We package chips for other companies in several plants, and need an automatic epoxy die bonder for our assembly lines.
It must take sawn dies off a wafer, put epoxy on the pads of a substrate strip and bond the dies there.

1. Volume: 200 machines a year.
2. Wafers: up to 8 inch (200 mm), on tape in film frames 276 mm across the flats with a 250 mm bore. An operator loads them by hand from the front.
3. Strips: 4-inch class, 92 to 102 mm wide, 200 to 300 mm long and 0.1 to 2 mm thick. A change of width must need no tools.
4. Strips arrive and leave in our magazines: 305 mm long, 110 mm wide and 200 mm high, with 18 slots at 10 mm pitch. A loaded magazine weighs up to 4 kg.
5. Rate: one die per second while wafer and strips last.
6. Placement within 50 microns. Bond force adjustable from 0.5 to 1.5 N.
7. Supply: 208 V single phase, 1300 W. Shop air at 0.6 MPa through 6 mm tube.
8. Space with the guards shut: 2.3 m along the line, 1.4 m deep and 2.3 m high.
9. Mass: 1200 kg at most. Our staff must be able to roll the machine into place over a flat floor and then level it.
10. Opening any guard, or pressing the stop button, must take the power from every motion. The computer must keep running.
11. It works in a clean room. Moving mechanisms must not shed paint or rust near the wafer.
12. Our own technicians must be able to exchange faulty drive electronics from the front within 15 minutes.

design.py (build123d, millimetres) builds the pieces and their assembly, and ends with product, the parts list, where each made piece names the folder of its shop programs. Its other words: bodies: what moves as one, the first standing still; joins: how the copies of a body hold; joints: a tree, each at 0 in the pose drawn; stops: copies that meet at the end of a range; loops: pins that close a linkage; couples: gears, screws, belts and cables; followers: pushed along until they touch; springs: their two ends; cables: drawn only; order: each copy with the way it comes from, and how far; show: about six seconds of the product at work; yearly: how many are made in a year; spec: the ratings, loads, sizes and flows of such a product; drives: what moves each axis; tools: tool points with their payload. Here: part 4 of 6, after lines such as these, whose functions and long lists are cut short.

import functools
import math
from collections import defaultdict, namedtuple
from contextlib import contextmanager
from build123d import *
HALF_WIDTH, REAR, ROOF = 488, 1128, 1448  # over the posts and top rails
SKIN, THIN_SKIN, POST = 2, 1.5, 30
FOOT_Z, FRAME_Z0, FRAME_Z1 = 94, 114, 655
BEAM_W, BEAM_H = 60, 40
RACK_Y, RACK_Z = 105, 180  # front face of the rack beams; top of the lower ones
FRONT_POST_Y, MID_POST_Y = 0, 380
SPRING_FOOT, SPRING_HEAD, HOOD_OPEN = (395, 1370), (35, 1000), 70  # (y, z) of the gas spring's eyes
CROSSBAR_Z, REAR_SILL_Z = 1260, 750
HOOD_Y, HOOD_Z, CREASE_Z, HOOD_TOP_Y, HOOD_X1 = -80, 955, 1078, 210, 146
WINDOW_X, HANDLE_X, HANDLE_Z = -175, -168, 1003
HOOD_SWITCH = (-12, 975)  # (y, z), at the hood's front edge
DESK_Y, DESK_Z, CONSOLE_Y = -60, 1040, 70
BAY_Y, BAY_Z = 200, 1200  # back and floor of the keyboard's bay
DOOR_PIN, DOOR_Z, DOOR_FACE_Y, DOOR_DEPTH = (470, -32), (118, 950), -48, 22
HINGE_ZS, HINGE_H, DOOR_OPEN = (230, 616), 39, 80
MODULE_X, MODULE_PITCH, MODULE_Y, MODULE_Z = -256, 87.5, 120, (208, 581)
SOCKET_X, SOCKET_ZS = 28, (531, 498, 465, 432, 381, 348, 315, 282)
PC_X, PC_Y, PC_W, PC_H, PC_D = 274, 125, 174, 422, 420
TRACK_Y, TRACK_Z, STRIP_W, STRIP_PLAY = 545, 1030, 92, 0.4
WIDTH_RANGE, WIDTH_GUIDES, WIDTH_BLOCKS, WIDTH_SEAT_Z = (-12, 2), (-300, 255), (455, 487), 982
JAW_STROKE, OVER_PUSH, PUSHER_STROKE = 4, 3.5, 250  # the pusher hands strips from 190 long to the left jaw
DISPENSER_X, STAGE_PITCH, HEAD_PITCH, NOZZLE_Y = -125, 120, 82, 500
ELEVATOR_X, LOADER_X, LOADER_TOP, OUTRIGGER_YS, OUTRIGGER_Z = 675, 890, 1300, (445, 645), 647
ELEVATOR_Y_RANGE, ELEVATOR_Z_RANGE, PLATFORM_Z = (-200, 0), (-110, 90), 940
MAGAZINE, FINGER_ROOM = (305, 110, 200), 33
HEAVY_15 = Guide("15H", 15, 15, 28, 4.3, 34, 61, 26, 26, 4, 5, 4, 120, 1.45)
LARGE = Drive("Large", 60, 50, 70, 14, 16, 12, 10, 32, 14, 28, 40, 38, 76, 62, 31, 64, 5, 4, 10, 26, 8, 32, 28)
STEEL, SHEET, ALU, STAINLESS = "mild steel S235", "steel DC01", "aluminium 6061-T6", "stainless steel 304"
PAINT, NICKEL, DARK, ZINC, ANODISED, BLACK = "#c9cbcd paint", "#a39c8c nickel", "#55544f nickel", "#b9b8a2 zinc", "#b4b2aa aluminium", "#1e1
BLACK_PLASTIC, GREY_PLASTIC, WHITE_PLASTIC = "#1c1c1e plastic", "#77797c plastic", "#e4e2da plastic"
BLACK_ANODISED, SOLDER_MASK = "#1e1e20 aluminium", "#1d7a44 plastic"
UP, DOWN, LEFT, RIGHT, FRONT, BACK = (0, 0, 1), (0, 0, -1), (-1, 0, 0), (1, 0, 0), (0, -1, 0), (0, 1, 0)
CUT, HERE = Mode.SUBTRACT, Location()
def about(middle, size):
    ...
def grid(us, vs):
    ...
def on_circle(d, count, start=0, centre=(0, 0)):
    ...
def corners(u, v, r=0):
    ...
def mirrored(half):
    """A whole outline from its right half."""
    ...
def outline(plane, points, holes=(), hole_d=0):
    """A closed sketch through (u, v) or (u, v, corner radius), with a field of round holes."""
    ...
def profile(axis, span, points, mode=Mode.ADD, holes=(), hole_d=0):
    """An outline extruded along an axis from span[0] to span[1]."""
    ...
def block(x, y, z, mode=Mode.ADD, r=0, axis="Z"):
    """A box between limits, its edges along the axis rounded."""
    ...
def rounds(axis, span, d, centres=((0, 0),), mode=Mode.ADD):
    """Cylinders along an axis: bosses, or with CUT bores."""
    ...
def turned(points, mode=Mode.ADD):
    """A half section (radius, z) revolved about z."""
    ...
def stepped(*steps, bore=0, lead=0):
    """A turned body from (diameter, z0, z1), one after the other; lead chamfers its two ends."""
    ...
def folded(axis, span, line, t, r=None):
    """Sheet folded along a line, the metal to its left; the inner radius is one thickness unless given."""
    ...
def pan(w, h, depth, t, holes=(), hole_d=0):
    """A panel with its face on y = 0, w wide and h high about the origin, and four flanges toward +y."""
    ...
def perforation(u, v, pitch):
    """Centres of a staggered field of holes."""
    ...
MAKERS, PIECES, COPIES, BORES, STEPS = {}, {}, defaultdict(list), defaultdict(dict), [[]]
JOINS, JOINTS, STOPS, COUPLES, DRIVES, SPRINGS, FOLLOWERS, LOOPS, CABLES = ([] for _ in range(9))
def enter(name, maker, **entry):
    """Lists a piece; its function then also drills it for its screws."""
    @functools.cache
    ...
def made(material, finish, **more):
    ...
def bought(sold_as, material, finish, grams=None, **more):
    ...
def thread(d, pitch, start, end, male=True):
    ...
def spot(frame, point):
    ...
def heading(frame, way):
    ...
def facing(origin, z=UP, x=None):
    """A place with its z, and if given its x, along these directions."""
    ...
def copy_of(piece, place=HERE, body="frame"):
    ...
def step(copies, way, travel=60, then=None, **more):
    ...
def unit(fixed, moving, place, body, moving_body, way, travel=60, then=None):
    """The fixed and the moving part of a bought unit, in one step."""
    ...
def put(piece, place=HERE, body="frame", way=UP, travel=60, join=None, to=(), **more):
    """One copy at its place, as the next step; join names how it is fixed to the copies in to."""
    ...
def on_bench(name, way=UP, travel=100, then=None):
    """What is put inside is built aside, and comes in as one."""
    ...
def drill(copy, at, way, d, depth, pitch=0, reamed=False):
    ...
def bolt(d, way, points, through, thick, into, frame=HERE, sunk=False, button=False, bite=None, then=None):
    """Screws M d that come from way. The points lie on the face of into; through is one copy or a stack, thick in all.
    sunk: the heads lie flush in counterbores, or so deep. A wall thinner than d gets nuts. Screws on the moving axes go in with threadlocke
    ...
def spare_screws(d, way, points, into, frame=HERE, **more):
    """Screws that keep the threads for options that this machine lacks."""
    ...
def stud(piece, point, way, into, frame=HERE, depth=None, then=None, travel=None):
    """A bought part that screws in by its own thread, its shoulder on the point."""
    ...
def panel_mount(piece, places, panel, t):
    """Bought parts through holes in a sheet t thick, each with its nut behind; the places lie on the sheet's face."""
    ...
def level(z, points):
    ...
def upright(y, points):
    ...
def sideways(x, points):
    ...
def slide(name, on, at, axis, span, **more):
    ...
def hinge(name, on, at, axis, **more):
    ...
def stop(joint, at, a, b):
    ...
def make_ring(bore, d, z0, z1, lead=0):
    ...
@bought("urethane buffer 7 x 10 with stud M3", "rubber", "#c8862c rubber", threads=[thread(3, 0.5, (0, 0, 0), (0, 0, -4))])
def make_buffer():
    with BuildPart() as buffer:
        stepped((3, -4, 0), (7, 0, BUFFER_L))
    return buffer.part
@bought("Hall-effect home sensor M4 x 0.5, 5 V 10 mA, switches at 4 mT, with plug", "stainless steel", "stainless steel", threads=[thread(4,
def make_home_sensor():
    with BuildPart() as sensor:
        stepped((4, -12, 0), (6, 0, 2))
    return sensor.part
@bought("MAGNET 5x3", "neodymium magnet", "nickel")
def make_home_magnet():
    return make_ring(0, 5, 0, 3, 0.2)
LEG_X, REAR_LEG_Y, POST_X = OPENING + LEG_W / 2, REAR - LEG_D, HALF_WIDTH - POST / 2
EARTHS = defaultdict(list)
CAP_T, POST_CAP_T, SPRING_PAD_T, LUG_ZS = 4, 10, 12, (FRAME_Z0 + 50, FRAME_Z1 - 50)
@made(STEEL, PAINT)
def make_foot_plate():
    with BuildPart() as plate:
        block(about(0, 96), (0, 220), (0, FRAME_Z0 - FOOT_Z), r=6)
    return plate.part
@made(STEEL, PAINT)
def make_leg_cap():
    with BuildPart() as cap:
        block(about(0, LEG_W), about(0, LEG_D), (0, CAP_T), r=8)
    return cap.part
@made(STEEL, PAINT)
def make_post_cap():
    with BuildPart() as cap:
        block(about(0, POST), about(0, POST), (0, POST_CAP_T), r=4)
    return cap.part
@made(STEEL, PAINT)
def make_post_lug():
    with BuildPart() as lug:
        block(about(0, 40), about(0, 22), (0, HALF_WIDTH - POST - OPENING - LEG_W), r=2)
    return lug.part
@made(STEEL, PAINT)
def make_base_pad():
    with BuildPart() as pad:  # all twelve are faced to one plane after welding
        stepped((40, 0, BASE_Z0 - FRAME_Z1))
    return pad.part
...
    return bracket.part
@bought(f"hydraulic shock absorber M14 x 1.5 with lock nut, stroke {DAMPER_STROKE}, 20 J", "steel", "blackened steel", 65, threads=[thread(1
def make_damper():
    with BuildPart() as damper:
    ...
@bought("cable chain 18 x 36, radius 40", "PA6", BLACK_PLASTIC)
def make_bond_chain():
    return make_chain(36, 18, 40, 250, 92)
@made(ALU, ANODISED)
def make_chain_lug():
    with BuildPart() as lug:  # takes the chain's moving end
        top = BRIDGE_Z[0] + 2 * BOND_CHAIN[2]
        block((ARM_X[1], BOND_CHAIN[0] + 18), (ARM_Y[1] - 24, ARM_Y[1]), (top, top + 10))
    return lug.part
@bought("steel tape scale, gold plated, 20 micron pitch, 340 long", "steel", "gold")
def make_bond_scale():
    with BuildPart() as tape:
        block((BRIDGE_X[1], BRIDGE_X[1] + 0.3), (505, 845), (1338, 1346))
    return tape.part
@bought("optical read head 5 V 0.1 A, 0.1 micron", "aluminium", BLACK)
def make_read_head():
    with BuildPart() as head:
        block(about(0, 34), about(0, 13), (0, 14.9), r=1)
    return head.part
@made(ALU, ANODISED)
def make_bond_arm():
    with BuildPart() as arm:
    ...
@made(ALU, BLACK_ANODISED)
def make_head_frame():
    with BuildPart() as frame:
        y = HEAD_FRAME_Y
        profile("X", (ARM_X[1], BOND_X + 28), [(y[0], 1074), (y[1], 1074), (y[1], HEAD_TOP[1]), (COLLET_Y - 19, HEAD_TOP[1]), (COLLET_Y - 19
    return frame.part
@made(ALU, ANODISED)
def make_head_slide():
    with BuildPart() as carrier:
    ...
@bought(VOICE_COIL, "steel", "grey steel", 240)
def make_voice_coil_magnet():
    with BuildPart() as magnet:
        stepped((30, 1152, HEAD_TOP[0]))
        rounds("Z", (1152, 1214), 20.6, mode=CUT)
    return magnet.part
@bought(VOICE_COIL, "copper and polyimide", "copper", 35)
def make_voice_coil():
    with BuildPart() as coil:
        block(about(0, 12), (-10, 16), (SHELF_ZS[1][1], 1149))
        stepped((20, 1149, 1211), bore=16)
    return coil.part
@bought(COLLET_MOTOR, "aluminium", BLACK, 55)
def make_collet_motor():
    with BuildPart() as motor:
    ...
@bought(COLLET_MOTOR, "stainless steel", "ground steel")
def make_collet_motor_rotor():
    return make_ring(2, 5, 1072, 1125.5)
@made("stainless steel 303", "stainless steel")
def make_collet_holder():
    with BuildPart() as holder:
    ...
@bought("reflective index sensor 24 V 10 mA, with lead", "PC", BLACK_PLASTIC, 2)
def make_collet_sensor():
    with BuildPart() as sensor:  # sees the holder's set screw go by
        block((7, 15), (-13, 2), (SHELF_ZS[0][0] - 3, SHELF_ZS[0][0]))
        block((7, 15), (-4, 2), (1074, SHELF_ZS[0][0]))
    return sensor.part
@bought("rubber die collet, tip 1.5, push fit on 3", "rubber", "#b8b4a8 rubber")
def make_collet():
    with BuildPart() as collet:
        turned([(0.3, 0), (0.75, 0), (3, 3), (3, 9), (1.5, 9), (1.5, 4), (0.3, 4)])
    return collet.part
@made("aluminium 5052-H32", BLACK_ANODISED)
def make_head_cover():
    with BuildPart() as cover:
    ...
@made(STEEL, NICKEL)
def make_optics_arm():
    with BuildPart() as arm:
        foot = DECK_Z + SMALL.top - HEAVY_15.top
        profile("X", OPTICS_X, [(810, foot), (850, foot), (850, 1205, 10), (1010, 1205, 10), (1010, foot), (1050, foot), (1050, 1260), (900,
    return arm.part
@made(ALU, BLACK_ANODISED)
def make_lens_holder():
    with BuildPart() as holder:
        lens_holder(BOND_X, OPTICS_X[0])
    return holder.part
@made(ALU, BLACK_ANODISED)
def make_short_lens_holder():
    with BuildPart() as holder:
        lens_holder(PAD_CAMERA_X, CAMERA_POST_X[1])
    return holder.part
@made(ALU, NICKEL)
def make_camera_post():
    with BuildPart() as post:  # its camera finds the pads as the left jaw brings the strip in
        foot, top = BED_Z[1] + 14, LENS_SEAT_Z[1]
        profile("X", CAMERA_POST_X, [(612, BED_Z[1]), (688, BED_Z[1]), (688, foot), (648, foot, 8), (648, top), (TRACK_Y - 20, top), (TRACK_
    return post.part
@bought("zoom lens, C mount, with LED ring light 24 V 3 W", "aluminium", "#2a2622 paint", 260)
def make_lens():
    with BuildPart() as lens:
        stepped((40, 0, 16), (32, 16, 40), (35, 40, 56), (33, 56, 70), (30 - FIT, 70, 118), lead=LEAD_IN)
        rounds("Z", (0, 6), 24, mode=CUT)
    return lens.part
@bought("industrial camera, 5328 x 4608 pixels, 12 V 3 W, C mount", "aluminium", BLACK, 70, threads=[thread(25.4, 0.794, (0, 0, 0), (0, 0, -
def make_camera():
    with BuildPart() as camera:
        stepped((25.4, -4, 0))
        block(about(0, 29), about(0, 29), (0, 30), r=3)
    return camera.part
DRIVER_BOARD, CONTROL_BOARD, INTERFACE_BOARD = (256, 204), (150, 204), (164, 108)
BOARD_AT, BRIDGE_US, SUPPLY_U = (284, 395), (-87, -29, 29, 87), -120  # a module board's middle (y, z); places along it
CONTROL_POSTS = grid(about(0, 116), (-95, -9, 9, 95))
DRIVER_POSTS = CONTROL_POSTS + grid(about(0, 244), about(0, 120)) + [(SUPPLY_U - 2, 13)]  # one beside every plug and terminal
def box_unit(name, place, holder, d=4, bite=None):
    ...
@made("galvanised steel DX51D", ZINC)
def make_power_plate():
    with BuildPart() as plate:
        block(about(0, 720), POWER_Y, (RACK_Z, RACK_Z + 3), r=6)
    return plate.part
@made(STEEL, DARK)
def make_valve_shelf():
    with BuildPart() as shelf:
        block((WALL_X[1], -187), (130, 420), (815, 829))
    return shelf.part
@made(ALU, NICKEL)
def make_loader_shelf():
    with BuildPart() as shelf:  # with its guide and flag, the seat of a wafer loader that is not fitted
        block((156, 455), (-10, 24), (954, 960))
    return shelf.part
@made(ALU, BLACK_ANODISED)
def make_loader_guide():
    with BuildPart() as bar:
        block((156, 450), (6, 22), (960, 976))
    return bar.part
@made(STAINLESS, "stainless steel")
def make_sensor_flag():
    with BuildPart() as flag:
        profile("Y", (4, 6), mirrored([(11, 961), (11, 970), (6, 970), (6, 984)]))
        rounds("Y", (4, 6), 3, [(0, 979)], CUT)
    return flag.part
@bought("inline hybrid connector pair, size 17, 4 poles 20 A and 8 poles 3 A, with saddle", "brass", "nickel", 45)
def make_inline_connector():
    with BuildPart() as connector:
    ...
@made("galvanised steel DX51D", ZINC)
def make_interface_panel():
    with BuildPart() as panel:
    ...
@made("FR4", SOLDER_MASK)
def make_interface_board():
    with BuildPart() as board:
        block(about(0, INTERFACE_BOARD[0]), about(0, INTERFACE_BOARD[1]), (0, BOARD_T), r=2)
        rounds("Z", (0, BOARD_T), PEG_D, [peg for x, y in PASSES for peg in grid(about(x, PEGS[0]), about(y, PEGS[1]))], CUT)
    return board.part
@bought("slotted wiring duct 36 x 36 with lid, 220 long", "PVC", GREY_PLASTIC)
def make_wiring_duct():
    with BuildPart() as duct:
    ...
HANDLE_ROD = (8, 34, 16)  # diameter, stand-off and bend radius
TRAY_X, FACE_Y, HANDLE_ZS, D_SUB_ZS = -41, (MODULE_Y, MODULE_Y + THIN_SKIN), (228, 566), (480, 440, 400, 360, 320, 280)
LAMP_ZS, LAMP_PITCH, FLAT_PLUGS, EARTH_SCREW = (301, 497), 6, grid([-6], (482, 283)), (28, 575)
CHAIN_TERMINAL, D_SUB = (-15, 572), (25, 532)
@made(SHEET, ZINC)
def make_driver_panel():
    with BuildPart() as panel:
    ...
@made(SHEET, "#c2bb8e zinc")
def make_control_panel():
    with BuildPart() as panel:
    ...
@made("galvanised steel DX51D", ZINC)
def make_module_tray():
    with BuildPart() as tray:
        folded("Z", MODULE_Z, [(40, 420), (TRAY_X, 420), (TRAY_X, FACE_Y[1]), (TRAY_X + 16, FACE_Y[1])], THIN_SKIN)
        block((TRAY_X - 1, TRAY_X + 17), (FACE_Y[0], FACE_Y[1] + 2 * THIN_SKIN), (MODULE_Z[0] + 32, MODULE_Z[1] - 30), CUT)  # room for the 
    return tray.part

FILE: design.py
@made(STAINLESS, "chrome")
def make_module_handle():
    d, stand, radius = HANDLE_ROD
    with BuildPart() as handle:
        with BuildLine():
            FilletPolyline((0, 0, HANDLE_ZS[0]), (0, -stand, HANDLE_ZS[0]), (0, -stand, HANDLE_ZS[1]), (0, 0, HANDLE_ZS[1]), radius=radius)
        with BuildSketch(Plane((0, 0, HANDLE_ZS[0]), z_dir=FRONT)):
            Circle(d / 2)
        sweep()
    return handle.part


@made("FR4", SOLDER_MASK)
def make_driver_board():
    with BuildPart() as board:  # the computer's motion card reads currents and encoders from it, and closes the loops
        block(about(0, DRIVER_BOARD[0]), about(0, DRIVER_BOARD[1]), (0, BOARD_T), r=2)
    return board.part


@made("FR4", SOLDER_MASK)
def make_control_board():
    with BuildPart() as board:
        block(about(0, CONTROL_BOARD[0]), about(0, CONTROL_BOARD[1]), (0, BOARD_T), r=2)
    return board.part

@bought("lamp bar, 14 LEDs at 6, 5 V 30 mA, with serial input and lead", "PC", "#2c4a34 plastic")
def make_lamp_bar():
    with BuildPart() as bar:
        block(about(0, 6), about(0, 17 * LAMP_PITCH), (-8, 0))
        rounds("Z", (0, THIN_SKIN), 2.8, [(0, LAMP_PITCH * (k - 6.5)) for k in range(14)])
    return bar.part


def snap_in_plug(w, h, high):
    """A plug on its socket, which snaps into a window w x h."""
    block(about(0, w - 0.2), about(0, h - 0.2), (-9, 0))
    block(about(0, w + 2), about(0, h + 6), (0, high), r=1)
    profile("X", about(0, 4), [(0.1 - h / 2, -6), (h / 2 - 0.1, -6), (h / 2 + 0.4, -THIN_SKIN), (-h / 2 - 0.4, -THIN_SKIN)])


@bought("snap-in socket with latching flat plug, 68 poles", "PBT-GF30", "#b9b5a6 plastic")
def make_flat_plug():
    with BuildPart() as plug:
        snap_in_plug(8, 30, 16)
        block(about(0, 10), (-18, -14), (16, 18))  # latch
    return plug.part


@bought("snap-in terminal block with plug, 4 poles", "PA6", "#3f9a5a plastic")
def make_chain_terminal():
    with BuildPart() as terminal:
        snap_in_plug(8, 14, 12)
    return terminal.part


HYBRID = "size 17, 4 poles 20 A and 8 poles 3 A"


@bought(f"keyed hybrid panel socket {HYBRID}", "brass", "nickel", threads=[thread(16, 1.5, (0, 0, 0), (0, 0, -8)), thread(14, 1, (0, 0, 10), (0, 0, 2), False)])
def make_round_socket():
    with BuildPart() as socket:
        stepped((16, -8, 0), (19, 0, 2), (17, 2, 10))
        rounds("Z", (2, 10), 14, mode=CUT)
    return socket.part


@bought(f"keyed hybrid cable plug {HYBRID}", "brass", "#8f8672 nickel", 24, threads=[thread(14, 1, (0, 0, 10), (0, 0, 3))])
def make_round_plug():
    with BuildPart() as plug:
        stepped((14, 3, 10), (20, 10, 17), (15, 17, 28), (11, 28, 36))
        rounds("Z", (26, 36), 6.5, mode=CUT)
    return plug.part


@bought("snap-in panel connector with keyed plug, 6 poles 13 A", "PA6", "#b9b5a6 plastic")
def make_panel_connector():
    with BuildPart() as connector:
        block(about(0, 15.8), about(0, 19.8), (-9, 0))
        block(about(0, 19), about(0, 23), (0, 16), r=1)
        profile("X", about(0, 6), [(-9.9, -6), (9.9, -6), (10.4, -THIN_SKIN), (-10.4, -THIN_SKIN)])
    return connector.part


@made("galvanised steel DX51D", "#9a9cab zinc")
def make_rack_blank():
    with BuildPart() as blank:
        folded("X", (-397, -322), [(168, FRAME_Z1 - BEAM_H), (135, FRAME_Z1 - BEAM_H), (135, 222)], THIN_SKIN)
    return blank.part


PLUGGED = ((0, 1, 2, 4, 5, 6), (0, 1, 3, 4, 5, 7), range(8), range(3, 8), ())  # the sockets in use, module by module


def fit_rack(f):
    top, foot = f["beams"][0], f["floor beams"][0]
    blank = put("Rack blank", way=DOWN, travel=10, then=(0, -300, 0))
    bolt(4, DOWN, level(FRAME_Z1 - BEAM_H, grid((-345, -332), [154])), blank, THIN_SKIN, top, button=True, bite=5)
    spare_screws(3, FRONT, upright(RACK_Y, grid(range(-274, 115, 194), [146])), foot, button=True)
    for k, plugged in enumerate(PLUGGED):
        at = Pos(MODULE_X + MODULE_PITCH * k, 0)
        on_face = lambda x, z: at * facing((x, MODULE_Y, z), FRONT, RIGHT)
        with on_bench(f"module {k + 1}", FRONT, 450):
            panel = put("Driver panel" if plugged else "Control panel", at)
            bolt(4, BACK, upright(MODULE_Y, grid([6], HANDLE_ZS)), panel, THIN_SKIN, put("Module handle", at * Pos(6, MODULE_Y), way=FRONT), at, bite=7)
            for z in [240] if plugged else D_SUB_ZS:
                put("Panel connector", on_face(-15, z), way=FRONT, travel=12, join="snap", to=[panel])
            for point in FLAT_PLUGS if plugged else [D_SUB]:
                put("Flat plug", on_face(*point), way=FRONT, travel=12, join="snap", to=[panel])
            if plugged:
                panel_mount("Round socket", [on_face(SOCKET_X, z) for z in SOCKET_ZS], panel, THIN_SKIN)
                for z in LAMP_ZS:
                    lamps = put("Lamp bar", on_face(-36, z) * Pos(0, 0, -THIN_SKIN), way=BACK)
                    bolt(2, FRONT, upright(FACE_Y[1], grid([-36], about(z, 15 * LAMP_PITCH + 2))), panel, THIN_SKIN, lamps, at)
                terminal = put("Earth terminal", at * facing((EARTH_SCREW[0], FACE_Y[1], EARTH_SCREW[1]), BACK, RIGHT), way=BACK)  # for the sockets' earth poles
                bolt(4, FRONT, [terminal.place.position], panel, THIN_SKIN, terminal, button=True, bite=5)
            else:
                put("Chain terminal", on_face(*CHAIN_TERMINAL), way=FRONT, travel=12, join="snap", to=[panel])
                spare_screws(3, FRONT, upright(MODULE_Y, grid([20], (245, 410))), panel, at, button=True)
            with on_bench(f"module tray {k + 1}", BACK):
                tray = put("Module tray", at)
                mount_board("Driver board" if plugged else "Control board", at * facing((TRAY_X + THIN_SKIN, *BOARD_AT), RIGHT, BACK), DRIVER_POSTS if plugged else CONTROL_POSTS, tray)
            bolt(3, FRONT, upright(FACE_Y[1], grid([TRAY_X + 10], (225, 565))), panel, THIN_SKIN, tray, at, button=True)
        for beam, z in ((top, 628), (foot, 166)):
            bolt(4, FRONT, [(0, RACK_Y, z)], panel, THIN_SKIN, beam, at, bite=5)
        if plugged:
            step([copy_of("Round plug", on_face(SOCKET_X, SOCKET_ZS[n])) for n in plugged], FRONT, 12)


PC_Z, FAN_ZS, FAN_X, GRIP_ZS = RACK_Z + PC_H / 2, (376, 284), 12, (565, 213)


@made(SHEET, "#3a3b3d zinc")
def make_computer_case():
    with BuildPart() as case:
        x, z = about(0, PC_W), about(0, PC_H)
        folded("Y", (0, PC_D), [(x[1] - THIN_SKIN, z[1] - 16), (x[1] - THIN_SKIN, z[1]), (x[0], z[1]), (x[0], z[0]), (x[1] - THIN_SKIN, z[0]), (x[1] - THIN_SKIN, z[0] + 16)], THIN_SKIN)
    return case.part


@made(SHEET, "#3a3b3d zinc")
def make_computer_lid():
    with BuildPart() as lid:
        block((PC_W / 2 - THIN_SKIN, PC_W / 2), (0, PC_D), about(0, PC_H - 6))
    return lid.part


def computer_end(holes):
    """A face over the case's end, with a flange inside its top and its bottom."""
    inside = PC_H / 2 - THIN_SKIN
    for side in (-1, 1):
        folded("X", (4 - PC_W / 2, PC_W / 2 - 6), [(22, side * inside), (-THIN_SKIN, side * inside), (-THIN_SKIN, side * (inside - 6))][::side], THIN_SKIN)
    profile("Y", (-THIN_SKIN, 0), corners(about(0, PC_W), about(0, 2 * inside - 4 * THIN_SKIN)), holes=holes, hole_d=4.5)


def grille(z):
    return [(u, v) for u, v in perforation(about(FAN_X, 78), about(z - PC_Z, 78), 6) if abs(u - FAN_X) + abs(v - z + PC_Z) < 60]


@made(SHEET, "#b3b0b2 zinc")
def make_computer_front():
    with BuildPart() as front:
        computer_end([p for z in FAN_ZS for p in grille(z)])
        for z in GRIP_ZS:
            block(about(0, 96), (-THIN_SKIN, 0), about(z - PC_Z, 34), CUT, r=4, axis="Y")
        for x in (34, 43):  # USB
            block(about(x, 7), (-THIN_SKIN, 0), about(473 - PC_Z, 15), CUT, axis="Y")
        rounds("Y", (-THIN_SKIN, 0), 3, grid([62], [z - PC_Z for z in (490, 510, 521, 532)]), CUT)
    return front.part


@made(SHEET, "#b3b0b2 zinc")
def make_computer_back():
    with BuildPart() as back:
        computer_end(grille(PC_Z + 120))
        block(about(0, 60), (-THIN_SKIN, 0), about(-100, 120), CUT, r=4, axis="Y")  # its plugs
    return back.part


@bought("fan 80 x 25, 12 V 2 W", "PBT-GF30", "#5f7f8a plastic", 80)
def make_fan():
    with BuildPart() as fan:
        block(about(0, 80), about(0, 80), (0, 25), r=5)
        rounds("Z", (0, 25), 76, mode=CUT)
        rounds("Z", (2, 25), 32)
        with Locations((0, 0, 12)):
            with PolarLocations(25, 7):
                Box(22, 17, 1.2, rotation=(40, 0, 0))
        for x, y in ((78, 4), (4, 78)):
            block(about(0, x), about(0, y), (23, 25))
    return fan.part


@bought("recessed snap-in handle 105 x 44", "ABS", BLACK_PLASTIC)
def make_recessed_handle():
    with BuildPart() as grip:
        block(about(0, 105), about(0, 44), (0, 2), r=6)
        block(about(0, 95.6), about(0, 33.6), (-20, 0), r=4)
        profile("X", about(0, 20), [(-16.8, -8), (16.8, -8), (17.4, -THIN_SKIN), (-17.4, -THIN_SKIN)])
        block(about(0, 91), about(0, 29), (-18, 2), CUT, r=3)
    return grip.part


@made(SHEET, "#8fae92 zinc")
def make_computer_stay():
    with BuildPart() as stay:
        x = PC_X + PC_W / 2
        folded("Z", (186, 610), [(x, 165), (x, RACK_Y - SKIN), (x + 26, RACK_Y - SKIN)], SKIN)
        block((x + 7, x + 26), (RACK_Y - SKIN, RACK_Y), (155, 641))
    return stay.part


@made("ABS", "#d6c21e plastic")
def make_warning_tag():
    with BuildPart() as tag:
        block((326, 386), (RACK_Y - 2 * SKIN, RACK_Y - SKIN), (378, 456), r=2, axis="Y")
    return tag.part


def fit_computer(f):
    at = Pos(PC_X, PC_Y, PC_Z)
    with on_bench("computer", FRONT, 580):
        case = put("Computer case", at)
        box_unit("Computer board", at * facing((THIN_SKIN - PC_W / 2, 230, 0), RIGHT, UP), case, 3)
        with on_bench("computer front", FRONT):
            front = put("Computer front", at)
            for z in FAN_ZS:
                fan = put("Fan", at * facing((FAN_X, 0, z - PC_Z), BACK, RIGHT), way=BACK)
                bolt(4, FRONT, upright(0, [(FAN_X + u, z - PC_Z - u) for u in about(0, 71.5)]), front, THIN_SKIN, fan, at, button=True)
            for z in GRIP_ZS:
                put("Recessed handle", at * facing((0, -THIN_SKIN, z - PC_Z), FRONT, RIGHT), way=FRONT, join="snap", to=[front])
        back = put("Computer back", at * Pos(0, PC_D) * Rot(180, 0, 0), way=BACK)
        for end, y in ((front, 12), (back, PC_D - 12)):
            bolt(3, UP, level(PC_H / 2 - THIN_SKIN, grid(about(0, 130), [y])), case, THIN_SKIN, end, at, button=True)
        lid = put("Computer lid", at, way=RIGHT)
        bolt(3, RIGHT, sideways(PC_W / 2 - THIN_SKIN, grid((70, PC_D - 40), about(0, PC_H - 20))), lid, THIN_SKIN, case, at, button=True)
        stay = put("Computer stay", way=RIGHT)
        bolt(3, RIGHT, sideways(PC_X + PC_W / 2, grid([150], (240, 550))), stay, SKIN, lid, button=True)
    for beam, z in ((f["beams"][0], 630), (f["floor beams"][0], 166)):
        bolt(4, FRONT, [(PC_X + PC_W / 2 + 17, RACK_Y, z)], stay, SKIN, beam, bite=5)
    bolt(3, FRONT, upright(RACK_Y - SKIN, grid([PC_X + PC_W / 2 + 17], (386, 448))), put("Warning tag", way=FRONT), SKIN, stay, button=True)


# ---------------------------------------------------------------- Covers, console, hood and doors

TOP = ROOF + SKIN
HOOD_X = (1 - HALF_WIDTH, HOOD_X1)
HOOD_AXIS = (MID_POST_Y - 1, TOP + 5)  # y, z
SLOPE = Plane((0, HOOD_Y, CREASE_Z), RIGHT, Vector(0, CREASE_Z - TOP, HOOD_TOP_Y - HOOD_Y))  # the hood's sloping face; its y runs uphill
GAUGE_WINDOW, GAUGE_XS, GAUGE_Z, STOP_AT = ((319, 470), (1073, 1180)), (346, 392), 1146, (215, 1290)
TOWER_AT, TOWER_PAD_T = (400, 1040), 6
INLET_X, INLET_Z = 330, 260
REAR_GRIPS = grid(about(0, 560), [-150])
REAR_SPLIT_Z, PANEL_D, CATCH_XS = REAR_SILL_Z + POST, 20, (-310, 310)


def side_panel(front):
    """A side of the machine, from its front edge, listed downward; the strip and the outriggers pass through it."""
    profile("X", (0, THIN_SKIN), [(REAR, FRAME_Z0), (REAR, ROOF), *front, (FRONT_POST_Y, FRAME_Z0)])
    block((0, THIN_SKIN), (FRONT_RAIL_Y[0] + WIDTH_RANGE[0] - 7, FENCE_Y + FENCE_W + 7), about(TRACK_Z - 2, 36), CUT, r=6, axis="X")
    for y in OUTRIGGER_YS:
        block((0, THIN_SKIN), about(y, BEAM_W + 6), about(OUTRIGGER_Z - BEAM_H / 2, BEAM_H + 6), CUT, r=3, axis="X")


@made(SHEET, PAINT)
def make_left_panel():
    with BuildPart() as panel:
        side_panel([(HOOD_TOP_Y, ROOF), (HOOD_Y, CREASE_Z - 2), (HOOD_Y, HOOD_Z), (FRONT_POST_Y, HOOD_Z)])
    return panel.part


@made(SHEET, PAINT)
def make_right_panel():
    with BuildPart() as panel:
        side_panel([(BAY_Y, ROOF), (BAY_Y, BAY_Z), (CONSOLE_Y, BAY_Z), (CONSOLE_Y, DESK_Z), (DESK_Y, DESK_Z), (DESK_Y, HOOD_Z), (FRONT_POST_Y, HOOD_Z)])
    return panel.part


@made(SHEET, PAINT)
def make_roof():
    with BuildPart() as roof:
        block(about(0, 2 * HALF_WIDTH), (MID_POST_Y + 2, REAR + PANEL_D), (ROOF, TOP))
        block((HOOD_X1 + 1, HALF_WIDTH), (MID_POST_Y, MID_POST_Y + POST + 1), (ROOF, TOP), CUT)
    return roof.part


@made(SHEET, PAINT)
def make_console():
    with BuildPart() as console:
        x = (HOOD_X1 + 2, HALF_WIDTH)
        folded("X", x, [(MID_POST_Y + POST, TOP), (BAY_Y, TOP), (BAY_Y, BAY_Z), (CONSOLE_Y, BAY_Z), (CONSOLE_Y, DESK_Z), (DESK_Y, DESK_Z), (DESK_Y, HOOD_Z)], SKIN)
        profile("Y", (DESK_Y, DESK_Y + SKIN), [(x[0], 1023), (315, 1023), (366, 995), (366, HOOD_Z), (x[0], HOOD_Z)], CUT)
        block(GAUGE_WINDOW[0], (CONSOLE_Y, CONSOLE_Y + SKIN), GAUGE_WINDOW[1], CUT, r=4, axis="Y")
    return console.part


@made(SHEET, PAINT)
def make_console_cheek():
    with BuildPart() as cheek:  # shuts the bay off from the bond head, up to the hood's slope
        slope = lambda y: (y, CREASE_Z + (y - HOOD_Y) * (TOP - CREASE_Z) / (HOOD_TOP_Y - HOOD_Y))
        profile("X", (HOOD_X1 + 2, HOOD_X1 + 2 + SKIN), [(CONSOLE_Y + 2 * SKIN, BAY_Z), (BAY_Y, BAY_Z, SKIN), slope(BAY_Y), slope(CONSOLE_Y + 2 * SKIN)])
    return cheek.part


@made(STEEL, PAINT)
def make_desk_stiffener():
    with BuildPart() as bar:
        block((HOOD_X1 + 6, 312), (DESK_Y + SKIN, DESK_Y + SKIN + 6), (1024, 1034))
    return bar.part


@made(SHEET, "#bcbebf paint")
def make_gauge_panel():
    with BuildPart() as panel:
        (x0, x1), (z0, z1), y = *GAUGE_WINDOW, (CONSOLE_Y + SKIN, CONSOLE_Y + SKIN + THIN_SKIN)
        block((x0 - 10, x1 + 10), y, (z0 - 10, z1 + 10), r=4, axis="Y")
        for x in GAUGE_XS:
            block(about(x, 30), y, about(GAUGE_Z, 30), CUT, axis="Y")
    return panel.part


@bought("digital pressure gauge with switch output, 24 V, snap-in 30 x 30", "ABS", "#dcd9c0 plastic", 30)
def make_gauge():
    with BuildPart() as gauge:
        block(about(0, 36), about(0, 36), (0, 7), r=2)
        block(about(0, 29.8), about(0, 29.8), (-24, 0))
        profile("X", about(0, 8), [(-14.9, -7), (14.9, -7), (15.4, -THIN_SKIN), (-15.4, -THIN_SKIN)])
        block(about(0, 26), (-2, 13), (6.4, 7), CUT)
        rounds("Z", (7, 8), 5, grid((-9, 0, 9), [-9]))
    return gauge.part


@bought("emergency stop button 22 mm, two break contacts 24 V", "PA6", "#c0281e plastic", 40, threads=[thread(22, 1.5, (0, 0, 0), (0, 0, -12))])
def make_stop_button():
    with BuildPart() as button:
        turned([(0, -40), (10, -40), (10, -12), (11, -12), (11, 0), (15, 0), (15, 8), (10, 8), (10, 18), (20, 18), (20, 28, 6), (0, 30)])
    return button.part


@bought("computer mouse, USB", "ABS", BLACK_PLASTIC, 85)
def make_mouse():
    with BuildPart() as mouse:
        for x, half, high in ((-52, 12, 9), (-44, 23, 22), (-20, 30, 35), (10, 29, 33), (38, 26, 21), (52, 16, 11)):
            with BuildSketch(Plane.YZ.offset(x)):
                Ellipse(half, high)
        loft()
        split(bisect_by=Plane.XY)
    return mouse.part


@made(SHEET, PAINT)
def make_earth_panel():
    with BuildPart() as panel:
        folded("Z", (722, 832), [(400, 18), (400, 0), (HALF_WIDTH - POST, 0), (HALF_WIDTH - POST, FRONT_POST_Y + POST - 2)], THIN_SKIN)
    return panel.part


@bought("wrist strap socket 4 mm, M8", "brass", "#7c2a34 plastic", threads=[thread(8, 0.75, (0, 0, 0), (0, 0, -8))])
def make_earth_socket():
    with BuildPart() as socket:
        stepped((8, -8, 0), (12, 0, 6))
        rounds("Z", (-6, 6), 4, mode=CUT)
    return socket.part


@made(SHEET, PAINT)
def make_lower_rear_panel():
    with BuildPart() as panel:
        x = about(0, 2 * HALF_WIDTH)
        folded("X", x, [(REAR + PANEL_D, REAR_SPLIT_Z), (REAR, REAR_SPLIT_Z), (REAR, REAR_SPLIT_Z - 20)], THIN_SKIN)
        profile("Y", (REAR, REAR + THIN_SKIN), corners(x, (FRAME_Z0, REAR_SPLIT_Z - 20)), holes=perforation((-380, 380), (520, 610), 10), hole_d=6)
    return panel.part


@made(SHEET, PAINT)
def make_rear_rib():
    with BuildPart() as rib:  # welded on instead of pressed
        y = REAR + THIN_SKIN
        folded("X", about(0, 840), [(y, 735), (y, 720), (y + 12, 700), (y + 12, 660), (y, 640), (y, 625)], THIN_SKIN)
    return rib.part


@made(SHEET, PAINT)
def make_sill_tab():
    with BuildPart() as tab:
        block(about(0, 100), (REAR - POST - SKIN, REAR - POST), (REAR_SILL_Z + 6, REAR_SPLIT_Z + 14), r=5, axis="Y")
    return tab.part


@made("galvanised steel DX51D", "#55575a zinc")
def make_roof_bracket():
    with BuildPart() as bracket:
        block(about(0, 76), (REAR, REAR + SKIN), (ROOF - 54, ROOF - 10), r=2, axis="Y")
    return bracket.part


@made(SHEET, PAINT)
def make_upper_rear_panel():
    with BuildPart() as panel:
        pan(2 * HALF_WIDTH, ROOF - 4 - REAR_SPLIT_Z, PANEL_D, THIN_SKIN, perforation((60, 330), (190, 250), 10) + perforation((60, 330), (-50, -20), 10), 6)
        for x, z in REAR_GRIPS:
            block(about(x, 96), (0, THIN_SKIN), about(z, 34), CUT, r=4, axis="Y")
    return panel.part


@bought("earth terminal M4 with a 6.3 tab", "brass", "nickel")
def make_earth_terminal():
    with BuildPart() as terminal:
        block(about(0, 12), about(0, 12), (0, 8))
        block(about(0, 0.8), about(0, 6.3), (8, 17))
    return terminal.part


@bought("rotary mains isolator 22 mm, two poles 250 V 16 A", "PA6", "#c0281e plastic", 45, threads=[thread(22, 1.5, (0, 0, 0), (0, 0, -12))])
def make_isolator():
    with BuildPart() as switch:
        stepped((20, -40, -12), (22, -12, 0), (44, 0, 6))
        block(about(0, 10), about(0, 40), (6, 22), r=3)
    return switch.part


@bought("cable gland M16 with strain relief", "PA6", GREY_PLASTIC, threads=[thread(16, 1.5, (0, 0, 0), (0, 0, -8))])
def make_gland():
    with BuildPart() as gland:
        stepped((16, -8, 0), (21, 0, 5), (19, 5, 20), bore=9)
    return gland.part


@bought("magnetic catch 48 x 14, 40 N, with 24 V door contact", "ferrite magnet in steel", "nickel", 22)
def make_magnetic_catch():
    with BuildPart() as catch:
        block(about(0, 48), about(0, 14), (0, 2), r=3)
        block(about(0, 28), about(0, 14), (0, PANEL_D - THIN_SKIN), r=1)
    return catch.part


@bought("signal tower, red, amber and green, 24 V 3 W, on a pole", "PC", "#d8d4c8 plastic", 520)
def make_signal_tower():
    with BuildPart() as tower:
        stepped((70, 0, 4), (30, 4, 30), (18, 30, 380), (50, 380, 450))
    return tower.part


@made(STEEL, PAINT)
def make_tower_pad():
    with BuildPart() as pad:  # takes a knock on the pole out to the rails
        block(about(0, 110), about(0, 110), (-TOWER_PAD_T, 0), r=6)
    return pad.part


def make_tower_lamp():
    return make_ring(0, 48, 0, 45)


@bought("LCD monitor 15 inch, 220 V 25 W, with stand", "ABS", BLACK_PLASTIC, 3600)
def make_monitor():
    with BuildPart() as monitor:
        block(about(0, 180), about(0, 120), (0, 8), r=20)
        block(about(0, 60), (10, 34), (8, 200), r=6)
        block(about(0, 334), (-28, 10), (60, 324), r=6, axis="Y")
        block(about(0, 304), (-28, -26), (81, 309), CUT)
    return monitor.part


def make_cable_bush(d, t):
    with BuildPart() as bush:
        turned([(d / 2 - 1.5, 1.5), (d / 2 + 1.5, 1.5), (d / 2 + 1.5, 0), (d / 2 - 0.1, 0), (d / 2 - 0.1, -t), (d / 2 + 0.4, -t), (d / 2 - 0.3, -t - 4), (d / 2 - 1.5, -t - 4)])
    return bush.part


def cable_bush(d, point, way, panel, t=SKIN):
    """Lines a hole for leads."""
    enter(f"Cable bush {d}", lambda: make_cable_bush(d, t), bought=f"snap-in cable bush for a hole of {d}", material="PA6", finish=BLACK_PLASTIC)
    drill(panel, point, -Vector(way), d, t)
    put(f"Cable bush {d}", facing(point, way), way=way, travel=12, join="snap", to=[panel])

def fit_covers(f):
    hinge_rail, rear_rail, crossbar, rear_sill = f["rails"]
    for k, (name, side) in enumerate((("Left panel", -1), ("Right panel", 1))):
        panel = put(name, Pos(side * HALF_WIDTH - THIN_SKIN * (side < 0), 0), way=(side, 0, 0), travel=400)
        f["side panels"].append(panel)
        for post, zs in ((f["front posts"][k], (250, 560, 880)), (f["posts"][2 * k], (250, 880, 1360)), (f["posts"][2 * k + 1], (250, 880, 1360))):
            bolt(4, (side, 0, 0), sideways(side * HALF_WIDTH, grid([post.place.position.Y], zs)), panel, THIN_SKIN, post, button=True)
        cable_bush(30, (side * (HALF_WIDTH + THIN_SKIN), TRACK_Y, 690), (side, 0, 0), panel, THIN_SKIN)  # the elevator's cables
    with on_bench("console", UP, 450):
        console = put("Console")
        weld("Console cheek", HERE, LEFT, console)
        bolt(4, FRONT, upright(DESK_Y + SKIN, [(229, 1029)]), console, SKIN, put("Desk stiffener", way=BACK), button=True, bite=6)
        panel = weld("Gauge panel", HERE, BACK, console)  # spot welded
        for x in GAUGE_XS:
            put("Gauge", facing((x, CONSOLE_Y + SKIN, GAUGE_Z), FRONT, RIGHT), way=FRONT, join="snap", to=[panel])
        cable_bush(10, (394, CONSOLE_Y, 1056), FRONT, console)  # the mouse's lead
        cable_bush(10, (400, BAY_Y, BAY_Z + 30), FRONT, console)  # the keyboard's
        panel_mount("Stop button", [facing((STOP_AT[0], BAY_Y, STOP_AT[1]), FRONT)], console, SKIN)
    bolt(4, UP, level(ROOF, grid((180, 300, 420), [MID_POST_Y + POST / 2])), console, SKIN, hinge_rail, button=True)
    bolt(4, UP, [(POST_X, FRONT_POST_Y + POST / 2, DESK_Z - SKIN)], console, SKIN, f["caps"][1], button=True)
    put("Mouse", Pos(232, -15, DESK_Z), join="rests", to=[console])
    box_unit("Keyboard", Pos(318, CONSOLE_Y + 60, BAY_Z), console, 3)
    bolt(4, UP, level(TOP, grid(about(318, 140), [290])), put("Monitor", Pos(318, 290, TOP)), 8, console, then=(0, 100, 0))
    with on_bench("roof"):
        roof = f["roof"] = put("Roof")
        pad = weld("Tower pad", Pos(*TOWER_AT, ROOF), DOWN, roof)
    for rail, points in ((f["top rails"][0], grid([-POST_X], (450, 770, 1080))), (f["top rails"][1], grid([POST_X], (450, 770, 1080))), (rear_rail, grid((-200, 200), [REAR - POST / 2]))):
        bolt(4, UP, level(ROOF, points), roof, SKIN, rail, button=True)
    for point in level(TOP, [(DISPENSER_X, 1070), (320, 450)]):
        cable_bush(24, point, UP, roof)
    for x in about(DISPENSER_X, 250):
        controller = box_unit("Dispense controller", Pos(x, 940, TOP), roof)
        for along, z in ((0, 1500), (85, 1520), (85, 1475), (35, 1475)):  # outlet, exhaust, inlet and vacuum
            stud("Air fitting", (x + along, 1035, z), BACK, controller)
    tower = [copy_of("Signal tower", Pos(*TOWER_AT, TOP))]
    for k, (colour, finish) in enumerate((("Green", "#1c9a6c plastic"), ("Amber", "#e0941c plastic"), ("Red", "#c0281e plastic"))):
        enter(colour + " lamp", make_tower_lamp, bought=PIECES["Signal tower"]["bought"], material="PC", finish=finish, grams=50)
        tower.append(copy_of(colour + " lamp", Pos(*TOWER_AT, TOP + 450 + 45 * k)))
    step(tower, UP)
    bolt(5, UP, level(ROOF, on_circle(56, 3, 0, TOWER_AT)), [tower[0], roof], 4 + SKIN, pad, bite=6)
    for sheet in (tower[0], roof):  # its lead
        drill(sheet, (*TOWER_AT, TOP + 4), DOWN, 14, 4 + SKIN)
    cable_bush(12, (*TOWER_AT, ROOF - TOWER_PAD_T), DOWN, pad, TOWER_PAD_T)
    with on_bench("lower rear panel", BACK):
        lower = put("Lower rear panel")
        weld("Rear rib", HERE, BACK, lower)  # spot welded
        panel_mount("Isolator", [facing((INLET_X, REAR + THIN_SKIN, 400), BACK)], lower, THIN_SKIN)
        panel_mount("Gland", [facing((x, REAR + THIN_SKIN, INLET_Z), BACK) for x in (INLET_X, -INLET_X)], lower, THIN_SKIN)  # mains and air
        terminal = put("Earth terminal", facing((INLET_X, REAR, 330), FRONT, UP), way=FRONT)
        bolt(4, BACK, [terminal.place.position], lower, THIN_SKIN, terminal, button=True, bite=5)  # its seat is kept bare of paint
        EARTHS["lower rear panel"].append((lower.body, spot(terminal.place, (0, 0, 16)), spot(terminal.place, (0, 0, 60))))
    for post in f["posts"][1::2]:
        bolt(4, BACK, upright(REAR, grid([post.place.position.X], (180, 450, 720))), lower, THIN_SKIN, post, button=True)
    for x in (-98, 195):
        bolt(3, BACK, upright(REAR, grid(about(x, 56), [ROOF - 18])), put("Roof bracket", Pos(x, 0), way=BACK), SKIN, rear_rail)
    catches = [put("Magnetic catch", facing((x, REAR, CROSSBAR_Z + POST / 2), BACK, RIGHT), way=BACK) for x in CATCH_XS]
    for catch in catches:
        bolt(3, UP, level(0, grid(about(0, 38), [0])), catch, 2, crossbar, catch.place)
    with on_bench("rear panel", BACK):
        upper = put("Upper rear panel", Pos(0, REAR + PANEL_D, (ROOF - 4 + REAR_SPLIT_Z) / 2) * Rot(0, 0, 180), "rear panel")
        terminal = put("Earth terminal", facing((-410, REAR + PANEL_D - THIN_SKIN, 860), FRONT, UP), upper.body, FRONT)
        bolt(4, BACK, [terminal.place.position], upper, THIN_SKIN, terminal, button=True, bite=5)
        EARTHS["rear panel"].append((upper.body, spot(terminal.place, (0, 0, 16)), spot(terminal.place, (0, 0, 40))))
        for x, z in REAR_GRIPS:
            put("Recessed handle", upper.place * facing((x, 0, z), FRONT, RIGHT), upper.body, BACK, join="snap", to=[upper])
    slide("rear panel", "frame", upper.place.position, BACK, (0, 500), loose=True)  # stands on the lower panel's ledge, against the magnets


def window_outline(margin=0):
    return [(WINDOW_X + u + margin * math.copysign(1, u), v + margin * math.copysign(1, v - 200), 15) for u, v in mirrored([(122, 45), (268, 84), (268, 420)])]


@made(SHEET, PAINT)
def make_hood():
    with BuildPart() as hood:
        folded("X", HOOD_X, [(HOOD_AXIS[0] - 2, TOP), (HOOD_TOP_Y, TOP), (HOOD_Y, CREASE_Z), (HOOD_Y, HOOD_Z)], SKIN, 14)
        extrude(outline(SLOPE, window_outline()), SKIN + 1, both=True, mode=CUT)
    return hood.part


@made(SHEET, PAINT)
def make_hood_cheek():
    with BuildPart() as cheek:
        rise = SKIN * math.tan(math.atan2(TOP - CREASE_Z, HOOD_TOP_Y - HOOD_Y) / 2)
        fall = SKIN * math.tan(math.atan2(HOOD_TOP_Y - HOOD_Y, TOP - CREASE_Z) / 2)
        profile("X", (0, SKIN), [(HOOD_Y + SKIN, HOOD_Z + 7), (HOOD_Y + SKIN, CREASE_Z - fall, 14), (HOOD_TOP_Y + rise, ROOF, 14), (370, ROOF), (370, 1425), (270, 1425, 10),
                                 (55, 1150, 10), (55, HOOD_Z + 7)])
    return cheek.part


@made("acrylic", "#5a639a clear")
def make_window():
    with BuildPart() as pane:
        profile("Z", (0, 4), window_outline(10))
    return pane.part


@bought("bridge handle 165, M5", "PA6-GF30", "#2c2d30 plastic", 70)
def make_hood_handle():
    with BuildPart() as handle:
        profile("Z", about(0, 24), mirrored([(82, 0), (82, -24, 4), (45, -35, 120)]))
        profile("Z", about(0, 24), mirrored([(58, 0), (58, -22, 5), (35, -27, 60)]), CUT)
    return handle.part


HOOD_HINGE = "butt hinge 60 x 50, stainless"


def make_hinge_leaf(knuckles, bored):
    """The pin lies along x; the leaf runs toward +y on z = -5."""
    with BuildPart() as leaf:
        block(about(0, 60), (5.5, 26), (-5, -2))
        for x in knuckles:
            block(x, (0, 6), (-5, -2))
            rounds("X", x, 9.8)
        rounds("X", about(0, 60), 5.1 if bored else 5, mode=CUT if bored else Mode.ADD)
    return leaf.part


@bought(HOOD_HINGE, "stainless steel", "stainless steel")
def make_fixed_leaf():
    return make_hinge_leaf([(-30, -12), (12, 30)], False)


@bought(HOOD_HINGE, "stainless steel", "stainless steel")
def make_moving_leaf():
    return make_hinge_leaf([(-11.8, 11.8)], True)


def spring_length(angle):
    y, z, a = SPRING_HEAD[0] - HOOD_AXIS[0], SPRING_HEAD[1] - HOOD_AXIS[1], math.radians(angle)
    return math.dist(SPRING_FOOT, (HOOD_AXIS[0] + y * math.cos(a) + z * math.sin(a), HOOD_AXIS[1] - y * math.sin(a) + z * math.cos(a)))


SPRING_STROKE = spring_length(HOOD_OPEN) - spring_length(0)
# Its arm about the hinge is 71, 86 and 71 from shut to open, so 300 N carries the hood's 20 to 25 N m, and friction holds what is left.
GAS_SPRING, BARREL_L = "friction-stop gas spring 22/10 with eyes, stroke 250, 300 N, friction 120 N", 320


@bought(GAS_SPRING, "steel", BLACK)
def make_gas_spring():
    with BuildPart() as barrel:
        block(about(0, 10), about(0, 18), (-9, 40), r=6, axis="X")
        stepped((22, 40, BARREL_L))
        rounds("Z", (BARREL_L - 270, BARREL_L - 10), 16.1, mode=CUT)
        rounds("Z", (BARREL_L - 10, BARREL_L), 10.1, mode=CUT)
        rounds("X", about(0, 10), 8.1, mode=CUT)
    return barrel.part


@bought(GAS_SPRING, "steel", "chrome")
def make_gas_spring_rod():
    with BuildPart() as rod:
        piston = BARREL_L - 10 - SPRING_STROKE  # it bottoms with the hood open
        stepped((16, piston - 10, piston), (10, piston, spring_length(0) - 15))
        block(about(0, 10), about(0, 18), (spring_length(0) - 15, spring_length(0) + 9), r=6, axis="X")
        rounds("X", about(0, 10), 8.1, [(0, spring_length(0))], CUT)
    return rod.part


@bought("shoulder screw 8 x 10, M6", "steel", "blackened steel", threads=[thread(6, 1, (0, 0, 0), (0, 0, -9))])
def make_shoulder_screw():
    with BuildPart() as screw:
        stepped((6, -9, 0), (8, 0, 10.4), (13, 10.4, 16))
        profile("Z", (12.5, 16), on_circle(4.6, 6), CUT)
    return screw.part


def fit_hood(f):
    cheek_x = POST - HALF_WIDTH - SKIN
    buffer = stud("Buffer", (cheek_x - 1, FRONT_POST_Y + POST / 2, HOOD_Z - 3), UP, f["caps"][0])
    box_unit("Hood switch", facing((-HALF_WIDTH, *HOOD_SWITCH), RIGHT, BACK), f["side panels"][0], 3)
    x = POST - HALF_WIDTH + SPRING_PAD_T
    along = Vector(0, SPRING_HEAD[0] - SPRING_FOOT[0], SPRING_HEAD[1] - SPRING_FOOT[1]).normalized()
    with on_bench("hood", FRONT, 600):
        hood = put("Hood", body="hood")
        cheek = weld("Hood cheek", Pos(cheek_x, 0), LEFT, hood, body="hood")
        weld("Hood cheek", Pos(HOOD_X1 - SKIN, 0), RIGHT, hood, body="hood")
        boss = weld("Spring pad", facing((cheek_x + SKIN, *SPRING_HEAD), RIGHT, UP), RIGHT, cheek, body="hood")
        earth_tab("hood", facing((-420, 320, ROOF), DOWN, RIGHT), hood)
        box_unit("Switch magnet", facing((cheek_x, *HOOD_SWITCH), LEFT, BACK), cheek, 3)  # 2 from the switch; one degree of the hood takes it 11 away
        put("Window", Location(SLOPE.offset(-SKIN - 4)), "hood", -SLOPE.z_dir, 2, "glue", [hood], then=[(30, 0, 0), -SLOPE.z_dir * 100])  # on foam tape
        handle = put("Hood handle", Pos(HANDLE_X, HOOD_Y, HANDLE_Z), "hood", FRONT)
        bolt(5, BACK, upright(HOOD_Y, grid(about(HANDLE_X, 140), [HANDLE_Z])), hood, SKIN, handle)
        barrel, rod = unit("Gas spring", "Gas spring rod", facing((x + 5.2, *SPRING_FOOT), along, RIGHT), "gas spring", "gas spring rod", RIGHT, 14, (0, 200, -200))
        stud("Shoulder screw", (x, *SPRING_HEAD), RIGHT, boss, depth=SPRING_PAD_T, then=[(20, 0, 0), (0, 200, -200)])
    stud("Shoulder screw", (x, *SPRING_FOOT), RIGHT, f["boss"], depth=SPRING_PAD_T, then=[(20, 0, 0), (0, 0, -240), (82, -300, 0), (0, 0, -220), (0, -300, 0)])
    for middle in (-380, 40):
        fixed, moving = copy_of("Fixed leaf", Pos(middle, *HOOD_AXIS)), copy_of("Moving leaf", Pos(middle, *HOOD_AXIS) * Rot(0, 0, 180), "hood")
        step([fixed, moving], UP)
        bolt(4, UP, level(ROOF, grid(about(middle, 36), [HOOD_AXIS[0] + 17])), [fixed, f["roof"]], 3 + SKIN, f["rails"][0])
        bolt(4, UP, level(TOP, grid(about(middle, 36), [HOOD_AXIS[0] - 17])), moving, 3, hood)
    hinge("hood", "frame", (0, *HOOD_AXIS), LEFT, range=[0, HOOD_OPEN], holds_by=[barrel.name, rod.name])
    hinge("gas spring", "frame", (x + 5.2, *SPRING_FOOT), RIGHT)
    slide("gas spring rod", "gas spring", (x + 5.2, *SPRING_FOOT), along, (0, SPRING_STROKE))
    LOOPS.append({"between": ["gas spring rod", "hood"], "at": [x + 5.2, *SPRING_HEAD], "axis": list(RIGHT)})
    stop("hood", 0, cheek, buffer)
    stop("hood", HOOD_OPEN, barrel, rod)
    stop("gas spring rod", SPRING_STROKE, barrel, rod)


DOOR_W = HALF_WIDTH - 2
DOOR_GRIP_X = DOOR_W / 2 - 50


@made(SHEET, PAINT)
def make_front_door():
    with BuildPart() as door:
        pan(DOOR_W, DOOR_Z[1] - DOOR_Z[0], DOOR_DEPTH, THIN_SKIN)
        block(about(DOOR_GRIP_X, 34), (0, THIN_SKIN), about(0, 96), CUT, r=4, axis="Y")
    return door.part


@made(STEEL, PAINT)
def make_cranked_hinge():
    with BuildPart() as arm:  # about its pin, the foot toward -x
        foot = -DOOR_PIN[1]
        profile("Z", about(0, HINGE_H), [(-62, foot), (-62, foot - 4), (-25, foot - 4, 6), (-19, -6, 10), (6, -6, 5), (6, 6, 5), (-16.5, 6, 6), (-21.5, foot, 10)])
        rounds("Z", about(0, HINGE_H), 6.1, mode=CUT)
    return arm.part


@made(STEEL, PAINT)
def make_door_lug():
    with BuildPart() as lug:
        block(about(0, 20), (DOOR_FACE_Y + THIN_SKIN - DOOR_PIN[1], 7), (0, 20), r=1)
        rounds("Z", (0, 20), 6, mode=CUT)
    return lug.part


@bought("grooved pin 6 x 52, grooves on one end", "stainless steel", "stainless steel")
def make_hinge_pin():
    with BuildPart() as pin:
        stepped((5, -32, -31), (6, -31, 1), (6.08, 1, 20))
    return pin.part


@made(SHEET, PAINT)
def make_door_strike():
    with BuildPart() as strike:
        y = DOOR_FACE_Y + THIN_SKIN
        folded("Z", (130, 146), [(-26, y), (-12, y), (-12, 5 - PANEL_D), (14, 5 - PANEL_D)], THIN_SKIN)
    return strike.part


@made(SHEET, PAINT)
def make_catch_bracket():
    with BuildPart() as bracket:
        folded("X", about(0, 124), [(5, 148), (5, 128), (28, 128)], SKIN)
    return bracket.part


def fit_doors(f):
    cable_bush(10, (0, 38, 128), UP, f["sill"])  # the door contacts' leads
    with on_bench("earth panel", FRONT):
        panel = put("Earth panel")
        panel_mount("Earth socket", [facing((429, 0, z), FRONT) for z in (748, 773)], panel, THIN_SKIN)
    bolt(3, LEFT, sideways(HALF_WIDTH - POST, grid([FRONT_POST_Y + 20], (740, 815))), panel, THIN_SKIN, f["front posts"][1], button=True, then=[(-20, 0, 0), (0, 0, 130), (0, -100, 0)])
    for k, (name, side) in enumerate((("left door", -1), ("right door", 1))):
        pin = Pos(side * DOOR_PIN[0], DOOR_PIN[1])
        swung = pin * Rot(0, 0, side * DOOR_OPEN) * pin.inverse()
        catch = put("Magnetic catch", facing((side * 33, 5, 140), FRONT, RIGHT), way=FRONT)
        bolt(3, UP, level(0, grid(about(0, 38), [0])), catch, 2, f["catch bracket"], catch.place)
        for z in HINGE_ZS:
            arm = put("Cranked hinge", pin * Pos(0, 0, z + HINGE_H / 2) * Rot(0, 90 - 90 * side, 0), way=FRONT)
            bolt(5, FRONT, upright(0, [(side * x, z + HINGE_H / 2 + up) for x, up in ((416, 0), (432, -10), (432, 10))]), arm, 4, f["legs"][2 * k])
        with on_bench(name, UP, 40, heading(swung, FRONT) * 300):
            door = put("Front door", swung * Pos(side * (HALF_WIDTH - DOOR_W / 2), DOOR_FACE_Y, sum(DOOR_Z) / 2) * Rot(0, 90 + 90 * side, 0), name)
            earth_tab(name, swung * facing((side * 440, DOOR_FACE_Y + THIN_SKIN, 900), BACK, UP), door)
            strike = weld("Door strike", swung * Pos(side * 33, 0), heading(swung, BACK), door, body=name)
            for z in HINGE_ZS:
                lug = weld("Door lug", swung * pin * Pos(0, 0, z + HINGE_H), heading(swung, BACK), door, body=name)
                put("Hinge pin", lug.place, name, UP, 56, "press", [lug], then=heading(swung, BACK) * 100)
            put("Recessed handle", door.place * facing((DOOR_GRIP_X, 0, 0), FRONT, UP), name, heading(swung, FRONT), join="snap", to=[door])
        hinge(name, "frame", pin.position + Vector(0, 0, HINGE_ZS[0]), (0, 0, side), range=[-DOOR_OPEN, 53], lifts_off=True, holds_by="hand")
        stop(name, -DOOR_OPEN, strike, catch)


# ---------------------------------------------------------------- Magazine elevators

ELEVATOR_FLOOR, ELEVATOR_RAILS = OUTRIGGER_Z + 16, about(0, 110)
ELEVATOR_RIB, LIFT_WEB_Y, LOADER_Y, PANEL_X = LARGE.top - HEAVY_15.top, 690, about(TRACK_Y, 570), HALF_WIDTH + THIN_SKIN
HATCH_X, HATCH_Z = ELEVATOR_X + MAGAZINE[0] / 2 + FINGER_ROOM + 1.5, (PLATFORM_Z - 20, PLATFORM_Z + MAGAZINE[2] + 40)
RIM_Z, KEEPER_Z, LOADER_DOOR_OPEN = PLATFORM_Z + 3, PLATFORM_Z + MAGAZINE[2] + 4.5, 163  # the magazine lifts out of its recess of 3, and no further
LIFT_FOOT, LIFT_FACE_Y = ELEVATOR_FLOOR + LARGE.top + 16, LIFT_WEB_Y - LARGE.top


@made(ALU, ANODISED)
def make_elevator_bed():
    with BuildPart() as bed:
        profile("Y", (350, 790), mirrored([(72, OUTRIGGER_Z), (72, ELEVATOR_FLOOR + ELEVATOR_RIB), (38, ELEVATOR_FLOOR + ELEVATOR_RIB), (38, ELEVATOR_FLOOR)]))
    return bed.part


@made(ALU, ANODISED)
def make_elevator_carriage():
    with BuildPart() as carriage:
        block(about(0, 152), (600, 770), (LIFT_FOOT - 16, LIFT_FOOT))
    return carriage.part


@made(ALU, ANODISED)
def make_elevator_column():
    with BuildPart() as column:
        profile("Z", (LIFT_FOOT, 1165), mirrored([(72, LIFT_WEB_Y + 16), (72, LIFT_WEB_Y - ELEVATOR_RIB), (38, LIFT_WEB_Y - ELEVATOR_RIB), (38, LIFT_WEB_Y)]))
    return column.part


@made(ALU, ANODISED)
def make_lift_plate():
    with BuildPart() as plate:
        block(about(0, 152), (LIFT_FACE_Y - 12, LIFT_FACE_Y), about(PLATFORM_Z, 120))
    return plate.part


@made(ALU, ANODISED)
def make_platform():
    with BuildPart() as platform:  # the magazine stands in its recess
        block(about(0, MAGAZINE[0] + 12), (TRACK_Y - 62, LIFT_FACE_Y - 12), (PLATFORM_Z - 12, PLATFORM_Z + 3))
        block(about(0, MAGAZINE[0] + 4), about(TRACK_Y, MAGAZINE[1] + 1), (PLATFORM_Z, PLATFORM_Z + 3), CUT, r=3.5)
    return platform.part


POST_HOLES = grid((MAGAZINE[0] / 2 - 19, MAGAZINE[0] / 2 - 1), [TRACK_Y + MAGAZINE[1] / 2 + 7])


@made("aluminium 6063-T6", ANODISED)
def make_magazine_post():
    with BuildPart() as post:  # takes a rear corner of the magazine with 0.5 of play, clear of its slots
        profile("Z", about(0, KEEPER_Z - RIM_Z), magazine_post_section())
    return post.part


def magazine_post_section():
    end, rear, back = MAGAZINE[0] / 2 + 0.5, TRACK_Y + MAGAZINE[1] / 2 + 0.5, LIFT_FACE_Y - 12
    return [(end - 26, rear), (end, rear), (end, rear - 4), (end + 3, rear - 7), (end + 5.5, rear - 7), (end + 5.5, back), (end - 26, back)]


@made(ALU, ANODISED)
def make_magazine_keeper():
    with BuildPart() as bar:  # over the magazine, so that it can't tip
        block(about(0, MAGAZINE[0] + 12), (TRACK_Y + 25, LIFT_FACE_Y - 12), (KEEPER_Z, KEEPER_Z + 8))
    return bar.part


@bought(f"strip magazine 305 x 110 x 200, 18 slots for strips {STRIP_W} wide", "aluminium", "aluminium")
def make_magazine():
    with BuildPart() as magazine:
        length, w, h = MAGAZINE
        block(about(0, length), about(0, w), (0, h), r=2)
        block(about(0, length), about(0, STRIP_W - 5), (3, h - 3), CUT)
        with Locations(*[(0, 0, 10 * k + 11) for k in range(18)]):
            Box(length, STRIP_W + 1, 4, mode=CUT)
    return magazine.part


def loader_cover():
    foot = OUTRIGGER_Z - BEAM_H - SKIN
    folded("Y", LOADER_Y, [(LOADER_X - 50, foot), (LOADER_X + SKIN, foot), (LOADER_X + SKIN, LOADER_TOP), (PANEL_X + SKIN, LOADER_TOP), (PANEL_X + SKIN, LOADER_TOP + POST)], SKIN)


@made(SHEET, PAINT)
def make_output_cover():
    with BuildPart() as cover:
        loader_cover()
    return cover.part


@made(SHEET, PAINT)
def make_input_cover():
    with BuildPart() as cover:
        loader_cover()
        rounds("X", (LOADER_X, LOADER_X + SKIN), 18, [(TRACK_Y, TRACK_Z + 1)], CUT)
    return cover.part


PUSHER_TIP_L = LOADER_X - 15 - (ELEVATOR_X + MAGAZINE[0] / 2 + 10.5)  # drawn back, it lets the platform by
PUSHER_X, PUSHER_Y, PUSHER_TOP = (-LOADER_X - PUSHER_STROKE - 56, -LOADER_X - SKIN), about(TRACK_Y, 370), LOADER_TOP - 8


@made(SHEET, PAINT)
def make_pusher_cover():
    with BuildPart() as cover:
        (x0, x1), (y0, y1) = PUSHER_X, PUSHER_Y
        folded("Z", (OUTRIGGER_Z - BEAM_H + 4, PUSHER_TOP), [(x1, y0 - 24), (x1, y0), (x0, y0), (x0, y1), (x1, y1), (x1, y1 + 24)], THIN_SKIN)
    return cover.part


@made(SHEET, PAINT)
def make_pusher_lid():
    with BuildPart() as lid:
        block((PUSHER_X[0] - THIN_SKIN, PUSHER_X[1]), (PUSHER_Y[0] - THIN_SKIN, PUSHER_Y[1] + THIN_SKIN), (PUSHER_TOP, PUSHER_TOP + THIN_SKIN), r=2 * THIN_SKIN)
    return lid.part


def loader_wall():
    profile("Y", (0, SKIN), [(HALF_WIDTH + 5, OUTRIGGER_Z - BEAM_H), (LOADER_X, OUTRIGGER_Z - BEAM_H, SKIN), (LOADER_X, LOADER_TOP - SKIN, SKIN), (HALF_WIDTH + 5, LOADER_TOP - SKIN)])


@made(SHEET, PAINT)
def make_loader_back():
    with BuildPart() as wall:
        loader_wall()
    return wall.part


@made(SHEET, PAINT)
def make_loader_front():
    with BuildPart() as wall:  # magazines are changed through its opening
        loader_wall()
        block((HALF_WIDTH - 10, HATCH_X), (0, SKIN), HATCH_Z, CUT, r=6, axis="Y")
    return wall.part
